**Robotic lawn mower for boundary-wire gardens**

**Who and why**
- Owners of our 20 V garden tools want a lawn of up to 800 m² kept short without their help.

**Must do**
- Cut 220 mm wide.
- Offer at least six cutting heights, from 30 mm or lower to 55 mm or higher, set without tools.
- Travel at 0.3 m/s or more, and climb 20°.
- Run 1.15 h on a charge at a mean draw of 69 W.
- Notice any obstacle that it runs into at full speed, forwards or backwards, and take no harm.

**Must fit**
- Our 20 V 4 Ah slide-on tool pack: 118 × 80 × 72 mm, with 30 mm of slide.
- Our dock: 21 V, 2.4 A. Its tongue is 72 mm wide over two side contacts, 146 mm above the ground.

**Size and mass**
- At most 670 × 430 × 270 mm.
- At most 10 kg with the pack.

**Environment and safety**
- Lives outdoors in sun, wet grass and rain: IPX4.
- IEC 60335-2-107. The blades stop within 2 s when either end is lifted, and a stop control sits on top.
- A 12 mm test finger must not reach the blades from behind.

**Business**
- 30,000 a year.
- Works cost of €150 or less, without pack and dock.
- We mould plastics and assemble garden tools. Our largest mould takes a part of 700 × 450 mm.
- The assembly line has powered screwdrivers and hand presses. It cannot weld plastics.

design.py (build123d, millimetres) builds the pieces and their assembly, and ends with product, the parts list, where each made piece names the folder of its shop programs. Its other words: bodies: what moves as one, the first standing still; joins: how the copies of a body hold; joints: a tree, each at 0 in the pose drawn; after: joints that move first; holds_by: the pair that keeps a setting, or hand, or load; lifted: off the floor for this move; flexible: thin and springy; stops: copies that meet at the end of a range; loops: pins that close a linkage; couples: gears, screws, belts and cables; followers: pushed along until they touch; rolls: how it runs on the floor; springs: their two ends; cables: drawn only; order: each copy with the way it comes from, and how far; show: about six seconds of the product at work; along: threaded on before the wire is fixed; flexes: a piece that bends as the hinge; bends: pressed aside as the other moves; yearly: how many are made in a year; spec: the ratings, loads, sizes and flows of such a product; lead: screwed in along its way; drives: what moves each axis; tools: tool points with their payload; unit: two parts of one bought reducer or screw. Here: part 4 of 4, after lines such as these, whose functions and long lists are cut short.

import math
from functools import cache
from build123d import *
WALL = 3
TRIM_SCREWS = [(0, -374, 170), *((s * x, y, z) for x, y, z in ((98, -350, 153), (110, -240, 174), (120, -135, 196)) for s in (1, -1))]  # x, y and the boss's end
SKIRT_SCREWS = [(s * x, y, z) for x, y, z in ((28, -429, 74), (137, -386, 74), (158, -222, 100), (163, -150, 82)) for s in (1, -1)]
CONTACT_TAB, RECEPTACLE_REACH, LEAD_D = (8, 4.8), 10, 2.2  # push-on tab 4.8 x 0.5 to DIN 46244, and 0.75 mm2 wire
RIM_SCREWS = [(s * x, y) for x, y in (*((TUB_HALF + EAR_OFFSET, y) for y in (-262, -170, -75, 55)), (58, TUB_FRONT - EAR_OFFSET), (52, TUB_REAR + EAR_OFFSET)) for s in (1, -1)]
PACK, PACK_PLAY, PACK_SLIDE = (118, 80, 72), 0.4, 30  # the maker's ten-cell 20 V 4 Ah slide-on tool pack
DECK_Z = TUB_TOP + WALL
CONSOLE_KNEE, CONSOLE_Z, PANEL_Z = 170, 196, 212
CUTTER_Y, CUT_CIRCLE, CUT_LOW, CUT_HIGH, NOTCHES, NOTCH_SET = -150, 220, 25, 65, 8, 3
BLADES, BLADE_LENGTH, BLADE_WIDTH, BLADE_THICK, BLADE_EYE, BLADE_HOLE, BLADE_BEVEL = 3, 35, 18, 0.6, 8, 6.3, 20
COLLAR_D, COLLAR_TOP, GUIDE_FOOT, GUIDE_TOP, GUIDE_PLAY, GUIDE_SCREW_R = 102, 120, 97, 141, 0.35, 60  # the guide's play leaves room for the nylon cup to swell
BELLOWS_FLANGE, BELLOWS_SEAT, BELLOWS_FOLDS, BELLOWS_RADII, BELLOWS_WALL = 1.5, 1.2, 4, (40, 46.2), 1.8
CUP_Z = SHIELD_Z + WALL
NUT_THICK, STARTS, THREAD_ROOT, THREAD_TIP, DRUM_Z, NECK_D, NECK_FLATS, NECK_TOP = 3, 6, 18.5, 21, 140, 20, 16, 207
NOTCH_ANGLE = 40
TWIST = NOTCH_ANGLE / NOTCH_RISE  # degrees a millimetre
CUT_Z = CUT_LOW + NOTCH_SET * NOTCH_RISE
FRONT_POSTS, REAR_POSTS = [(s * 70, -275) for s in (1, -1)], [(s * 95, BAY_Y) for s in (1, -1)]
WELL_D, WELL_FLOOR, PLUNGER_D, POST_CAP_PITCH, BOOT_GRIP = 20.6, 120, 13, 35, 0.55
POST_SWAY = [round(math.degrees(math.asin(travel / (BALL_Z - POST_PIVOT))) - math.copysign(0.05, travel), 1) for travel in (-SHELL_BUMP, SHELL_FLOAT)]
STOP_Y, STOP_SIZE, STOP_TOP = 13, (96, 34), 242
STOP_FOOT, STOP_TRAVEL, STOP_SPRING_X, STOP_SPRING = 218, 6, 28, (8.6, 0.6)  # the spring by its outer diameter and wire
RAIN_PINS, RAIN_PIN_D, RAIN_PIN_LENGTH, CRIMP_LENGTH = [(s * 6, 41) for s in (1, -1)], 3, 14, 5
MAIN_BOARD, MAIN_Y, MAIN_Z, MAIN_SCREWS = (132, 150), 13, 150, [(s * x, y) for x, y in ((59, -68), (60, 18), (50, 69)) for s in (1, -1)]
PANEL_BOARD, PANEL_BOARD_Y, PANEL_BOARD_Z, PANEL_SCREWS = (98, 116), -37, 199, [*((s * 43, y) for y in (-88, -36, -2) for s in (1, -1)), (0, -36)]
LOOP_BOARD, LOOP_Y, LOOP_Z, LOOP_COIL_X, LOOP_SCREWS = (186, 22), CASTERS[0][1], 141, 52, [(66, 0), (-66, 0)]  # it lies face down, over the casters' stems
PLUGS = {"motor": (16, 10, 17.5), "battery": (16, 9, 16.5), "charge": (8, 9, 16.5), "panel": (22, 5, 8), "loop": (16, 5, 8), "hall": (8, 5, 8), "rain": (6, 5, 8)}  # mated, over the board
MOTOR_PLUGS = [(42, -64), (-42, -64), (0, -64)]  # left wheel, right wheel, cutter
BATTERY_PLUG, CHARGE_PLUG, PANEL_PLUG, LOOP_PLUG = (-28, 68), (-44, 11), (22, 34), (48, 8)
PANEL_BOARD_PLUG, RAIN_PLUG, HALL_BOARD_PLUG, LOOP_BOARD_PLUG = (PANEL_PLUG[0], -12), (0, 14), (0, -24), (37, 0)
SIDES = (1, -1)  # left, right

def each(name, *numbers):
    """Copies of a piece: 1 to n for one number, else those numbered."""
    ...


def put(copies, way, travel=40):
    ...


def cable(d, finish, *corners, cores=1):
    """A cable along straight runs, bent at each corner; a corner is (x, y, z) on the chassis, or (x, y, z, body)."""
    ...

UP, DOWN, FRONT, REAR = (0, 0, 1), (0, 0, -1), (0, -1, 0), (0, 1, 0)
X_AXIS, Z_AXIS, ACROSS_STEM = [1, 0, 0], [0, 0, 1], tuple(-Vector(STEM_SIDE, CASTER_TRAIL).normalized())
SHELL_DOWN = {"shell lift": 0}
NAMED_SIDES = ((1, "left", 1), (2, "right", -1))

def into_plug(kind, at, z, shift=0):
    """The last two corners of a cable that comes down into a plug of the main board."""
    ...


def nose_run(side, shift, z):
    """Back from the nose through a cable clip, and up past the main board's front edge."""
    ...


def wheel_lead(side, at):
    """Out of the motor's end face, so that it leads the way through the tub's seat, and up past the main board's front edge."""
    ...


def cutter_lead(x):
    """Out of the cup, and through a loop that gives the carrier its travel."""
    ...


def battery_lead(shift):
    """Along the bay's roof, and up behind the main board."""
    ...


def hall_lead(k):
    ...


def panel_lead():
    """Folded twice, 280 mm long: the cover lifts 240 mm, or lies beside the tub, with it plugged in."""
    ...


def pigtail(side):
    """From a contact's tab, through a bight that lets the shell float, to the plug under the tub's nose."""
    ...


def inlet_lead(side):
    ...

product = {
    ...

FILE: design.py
    "springs": [
        {"copy": "Cutter bellows-1", "from": ["chassis", [0, CUTTER_Y, COLLAR_TOP + BELLOWS_FLANGE]], "to": ["cutter carrier", [0, CUTTER_Y, CUT_Z + CUP_Z]]},
        *({"copy": f"Stop spring-{k}", "from": ["chassis", [s * STOP_SPRING_X, STOP_Y, PANEL_Z]], "to": ["stop button", [s * STOP_SPRING_X, STOP_Y, STOP_TOP - WALL]]} for k, _, s in NAMED_SIDES),
        *({"copy": f"Lift spring-{k}", "from": [f"{side} plunger", [*REAR_POSTS[k - 1], WELL_FLOOR + WALL]], "to": ["chassis", [*REAR_POSTS[k - 1], DECK_Z]]} for k, side, _ in NAMED_SIDES),
    ],
    "bends": [*([f"Post boot-{k}", f"{name}-{k + 2}"] for k in (1, 2) for name in ("Buffer top", "Ball stud")),  # each boot grips its buffer's top and bends with it
              *([copy, "Stop button-1"] for copy in each("Stop pad", 2))],
    "rolls": {"along": list(FRONT), "wheels": [["left wheel", "Tyre-1"], ["right wheel", "Tyre-2"], ["left caster wheel", "Caster wheel-1"], ["right caster wheel", "Caster wheel-2"]]},
    "drives": [
        *({"joint": f"{side} wheel", "by": [f"Wheel motor stator-{k}", f"Wheel motor rotor-{k}"], "rated": 3, "peak": 6, "speed": 192, "brake": False} for k, side, _ in NAMED_SIDES),
        {"joint": "cutter", "by": ["Cutter motor stator-1", "Cutter motor rotor-1"], "rated": 0.15, "peak": 0.3, "speed": 18600, "brake": False},
    ],
    "tools": [{"on": "Cutter disc-1", "at": [0, CUTTER_Y, CUT_Z], "payload_kg": 0}],  # the three blades on the disc do the work, and nothing is carried
    # Rails: the pack gives 20 V (15 to 21) through its own protection and a 10 A fuse on the main board; 3.5 A mean, 5.3 A with all motors at rated torque, 10 A peak.
    #   LOGIC, 20 V 0.2 A, is switched on by the start key and held by the controller; held for 3 s, that key switches the mower off, and the pack then gives under 10 uA.
    #   From it come 12 V 0.1 A for the gates, 5 V 1 A for the motors' Hall sensors, and 3.3 V 0.5 A. DRIVE, 20 V 10 A, feeds the three bridges through a 50 A MOSFET.
    #   The dock gives 21 V 2.4 A through the contacts, the M12 plug, a fuse, a shunt and two MOSFETs, which the controller opens when the pack is full, under 0 C or over 45 C.
    # Wheel motors (0.9 A, limit 1.8 A): an MC33035 with six 35 A MOSFETs each, and an eight-core cable of 0.14 mm2 (3 phases, 3 Hall signals, 5 V, ground).
    # Cutter motor (3.4 A, limit 6.7 A): the same driver, which loses 0.9 W there; three wires of 0.75 mm2 and a five-core Hall cable. The Hall signals are the encoders.
    # Stop button: two normally closed switches on the panel board, ten-core lead. Each clears a latch that cuts DRIVE and shorts all windings, until the start key is pressed again.
    # Lid (a Hall switch, the same lead) brakes all three drives. Lift (two Hall switches over the casters, on the loop board's seven-core cable, and two under the
    #   rear posts, three cores each) brakes the cutter. All these lines are low to run and are pulled up on the main board, so a broken core or a lost magnet stops the mower.
    # Boundary coils and bump (a linear Hall sensor): loop board. Rain pins: two wires to the panel board. Tilt: inertial unit on the main board.
    "cables": [
        *(cable(4, "black rubber", *wheel_lead(s, at), cores=8) for s, at in zip(SIDES, MOTOR_PLUGS)),
        *(cable(LEAD_D, f"{colour} rubber", *cutter_lead(x)) for x, colour in ((-3.9, "yellow"), (-1.6, "green"), (0.7, "blue"))),
        cable(3, "black rubber", *cutter_lead(3.4), cores=5),
        *(cable(d, f"{colour} plastic", *battery_lead(shift)) for d, shift, colour in ((LEAD_D, -6, "red"), (1.6, -2, "yellow"), (LEAD_D, 4, "black"))),
        *(cable(LEAD_D, f"{colour} plastic", *lead(s)) for lead in (pigtail, inlet_lead) for s, colour in ((1, "red"), (-1, "black"))),
        cable(3.6, "grey plastic", (LOOP_BOARD_PLUG[0], LOOP_Y, LOOP_Z - PLUGS["loop"][2]), (LOOP_BOARD_PLUG[0], LOOP_Y, 116), (50, -280, 112), *nose_run(1, 0, 180), *into_plug("loop", LOOP_PLUG, 180), cores=7),
        *(cable(2.2, "grey plastic", *hall_lead(k), cores=3) for k in (0, 1)),
        cable(1.5, "light grey plastic", *panel_lead(), cores=10),
        *(cable(1.2, "blue plastic", (x, y, PANEL_Z - RAIN_PIN_LENGTH - CRIMP_LENGTH), (x, y, 184), (x / 6, RAIN_PLUG[1], 184), (x / 6, RAIN_PLUG[1], PANEL_BOARD_Z - PLUGS["rain"][2])) for x, y in RAIN_PINS),
    ],
    "order": [
        {"put": ["Tub-1"]},
        put(each("Hatch insert", 4), DOWN),
        put(each("Stem bush", 1, 3), DOWN), put(each("Stem bush", 2, 4), UP),
        put(["Charging inlet-1", "Inlet seal-1"], DOWN), put("Inlet nut-1", UP),
        put("Battery terminal-1", DOWN, 110), put(each("Terminal screw", 4), DOWN, 100),
        *(step for k, side, s in NAMED_SIDES for step in (
            {"group": f"{side} drive", "steps": [
                {"put": [f"{name}-{k}" for name in ("Gearbox", "Gearbox output", "Wheel motor stator", "Wheel motor rotor")]},
                put(f"Motor mount-{k}", (s, 0, 0), 70), put(f"Mount O-ring-{k}", (-s, 0, 0), 130), put(f"Shaft seal-{k}", (s, 0, 0), 70),
                *(put(each(name, *range(4 * k - 3, 4 * k + 1)), (s, 0, 0), 70) for name in ("Screw seal", "Gearbox screw"))]},
            put(f"@{side} drive", (s, 0, 0), 130), put(each("Mount screw", *range(4 * k - 3, 4 * k + 1)), (s, 0, 0), 60))),
        put("Cutter bellows-1", UP, 90), put("Cup guide-1", UP), put(each("Guide screw", 4), UP),
        {"group": "cutter carrier", "steps": [
            {"put": ["Motor cup-1"]}, put("Motor O-ring-1", UP, 100), put(["Cutter motor stator-1", "Cutter motor rotor-1"], UP, 130), put(each("Motor screw", 3), DOWN),
            put("Height nut-1", UP), put(each("Nut screw", 2), UP),
            {**put("Height drum-1", UP, 30), "lead": 360 / TWIST, "at": [0, CUTTER_Y, DRUM_Z]}]},
        put("@cutter carrier", UP, 120), put("Blade shield-1", DOWN, 60), put(each("Shield screw", 3), DOWN),
        *(step for k, side, _ in NAMED_SIDES for step in (
            {"group": f"{side} caster wheel", "steps": [
                {"put": [f"Caster wheel-{k}"]},
                put([f"Bearing {ring} ring-{2 * k - 1}" for ring in ("outer", "inner")], X_AXIS), put(f"Bearing spacer-{k}", (-1, 0, 0)),
                put([f"Bearing {ring} ring-{2 * k}" for ring in ("outer", "inner")], (-1, 0, 0))]},
            {"group": f"{side} caster", "steps": [
                {"put": [f"Caster stem-{k}"]}, put(f"Stem pin-{3 * k - 2}", ACROSS_STEM, 15), put(f"Stem pin-{3 * k - 1}", DOWN, 15), put(f"Thrust washer-{k}", UP, 50),
                put(f"@{side} caster wheel", (-1, 0, 0), 50), put(f"Stem shim-{k}", (-1, 0, 0)), put(f"Stem nut-{k}", (-1, 0, 0))]},
            put(f"@{side} caster", DOWN, 60), put(f"Stem pin-{3 * k}", ACROSS_STEM, 15), put(f"Caster magnet-{k}", UP))),
        *({"group": f"hall board {k}", "steps": [{"put": [f"Hall board-{k}"]}, put(f"Hall plug-{k + 2}", UP)]} for k in (1, 2)),
        *(put(f"@hall board {k}", UP) for k in (1, 2)), put(each("Hall board screw", 4), UP),
        {"group": "loop board", "steps": [{"put": ["Loop board-1"]}, put("Loop plug-2", DOWN)]},
        put("@loop board", UP, 50), put(each("Loop board screw", 2), UP),
        {"group": "main board", "steps": [{"put": ["Main board-1"]}, put([*each("Motor plug", 3), "Battery plug-1", "Charge plug-1", "Panel plug-1", "Loop plug-1", *each("Hall plug", 2)], UP)]},
        put("@main board", UP), put(each("Main board screw", len(MAIN_SCREWS)), UP), put(each("Cable clip", 2), UP), put(each("Clip screw", 2), UP), put("Rim gasket-1", UP, 80),
        {"group": "panel board", "steps": [{"put": ["Panel board-1"]}, put("Display-1", UP), put(["Panel plug-2", "Rain plug-1"], DOWN)]},
        {"group": "cover", "steps": [
            {"put": ["Cover-1"]}, put(["Display window-1", "Vent membrane-1", "Catch magnet-1", "Detent body-1", "Detent ball-1", *each("Rain pin", 2)], UP),
            put(each("Post insert", 2), UP), put(each("Rain socket", 2), DOWN, 90),
            put(["Keypad-1", *each("Stop pad", 2)], DOWN, 90), put("@panel board", DOWN, 90), put(each("Panel board screw", len(PANEL_SCREWS)), DOWN, 90),
            put(each("Stop spring", 2), UP), put("Stop button-1", UP), put("Stop bezel-1", UP), put(each("Bezel screw", 2), UP)]},
        put("@cover", UP, 100), put(each("Rim screw", len(RIM_SCREWS)), UP),
        put("Drum O-ring-1", UP), put("Height dial-1", UP), put("Dial screw-1", UP), put("Dial cap-1", UP),
        {"group": "lid", "steps": [{"put": ["Lid-1"]}, put(each("Lid magnet", 2), DOWN)]},
        put("@lid", UP), *(put(f"Hinge pin-{k}", (s, 0, 0)) for k, _, s in NAMED_SIDES),
        put(each("Post O-ring", 2), UP),
        *(step for k, side, _ in NAMED_SIDES for step in (  # a plunger turns freely in its well, so its buffer and ball stud are tightened on the bench, with its flange in a collet
            {"group": f"{side} plunger", "steps": [
                {"put": [f"Lift plunger-{k}"]}, *(put(name, UP) for name in (f"Post insert-{k + 2}", f"Lift magnet-{k}", f"Lift spring-{k}", f"Post cap-{k}")),
                put([f"{name}-{k + 2}" for name in ("Buffer foot", "Buffer", "Buffer top")], UP), put(f"Ball stud-{k + 2}", UP)]},
            put(f"@{side} plunger", UP))),
        put(each("Post cap screw", 4), UP),
        *(put([f"{name}-{k}" for name in ("Buffer foot", "Buffer", "Buffer top")], UP) for k in (1, 2)), put(each("Ball stud", 2), UP), put(each("Post boot", 2), UP, 50),
        *(step for k, side, s in NAMED_SIDES for step in (
            {"group": f"{side} wheel", "steps": [{"put": [f"Hub insert-{k}"]}, put(f"Wheel-{k}", (s, 0, 0), 50), put(f"Tyre-{k}", (s, 0, 0), 50)]},
            *(put(name, (s, 0, 0), 50) for name in (f"@{side} wheel", f"Wheel washer-{k}", f"Wheel screw-{k}", f"Hub cap-{k}")))),
        put("Disc hub-1", DOWN), put("Set screw-1", FRONT, 12),
        {"group": "disc", "steps": [{"put": ["Cutter disc-1"]}, *(put(each(name, BLADES), DOWN) for name in ("Disc insert", "Blade", "Blade screw"))]},
        put("@disc", DOWN), put(each("Disc screw", BLADES), DOWN),
        {"group": "port", "steps": [{"put": ["Charging port-1"]}, put(each("Charging contact", 2), REAR, 45), put(each("Contact screw", 2), REAR),
                                    *({"put": [f"Contact receptacle-{k}"], "path": [[-s * 9, 0, 0], [0, 20, 0]]} for k, _, s in NAMED_SIDES)]},
        {"group": "shell", "steps": [
            {"put": ["Shell-1"]}, put("Trim-1", UP), put(each("Trim screw", len(TRIM_SCREWS)), DOWN, 150), put([*each("Post socket", 4), "Bump magnet-1"], DOWN, 150), put(each("Socket screw", 8), DOWN, 150),
            {"put": ["@port"], "path": [[0, 30, 0], [0, 0, -130]]}, put(each("Port screw", 2), DOWN, 100), put("Skirt-1", DOWN, 50), put(each("Skirt screw", len(SKIRT_SCREWS)), DOWN, 60)]},
        put("@shell", UP, 220), put("Handle-1", DOWN, 70), put(each("Handle screw", 2), DOWN, 70), put("Lead plug-1", DOWN, 60),
        {"put": ["Battery-1", "Battery latch-1"], "path": [[PACK_SLIDE, 0, 0], [0, 0, -110]]},
        {"group": "hatch", "steps": [{"put": ["Battery hatch-1"]}, put("Hatch seal-1", UP)]},
        put("@hatch", DOWN), put(each("Hatch screw", 4), DOWN),
    ],
    "show": [
        {"move": {"lid": 90}, "seconds": 0.8},
        {"move": {"dial": (NOTCH_SET + 1 - NOTCHES) * NOTCH_ANGLE}, "seconds": 0.8},
        {"move": {"lid": 0}, "seconds": 0.6},
        {"move": {"roll": 700, "cutter": 2880}, "seconds": 2.5, "steady": True},
        {"move": {"shell float": POST_SWAY[0], **SHELL_DOWN}, "seconds": 0.3},
        {"move": {"roll": 500, "cutter": 3960, "shell float": 0, **SHELL_DOWN}, "seconds": 1, "steady": True},
        {"move": {"stop button": STOP_TRAVEL}, "seconds": 0.2},
        {"move": {"stop button": 0}, "seconds": 0.2},
    ],
    "spec": {"size": [600, 384, 242], "grams": 9000, "volts": 20, "watts": 69, "ip": 4, "run_hours": 1.15,
             "loads": [*({"joint": f"{side} wheel", "newton_metres": 6} for _, side, _ in NAMED_SIDES), {"joint": "dial", "newton_metres": 1}]},
}
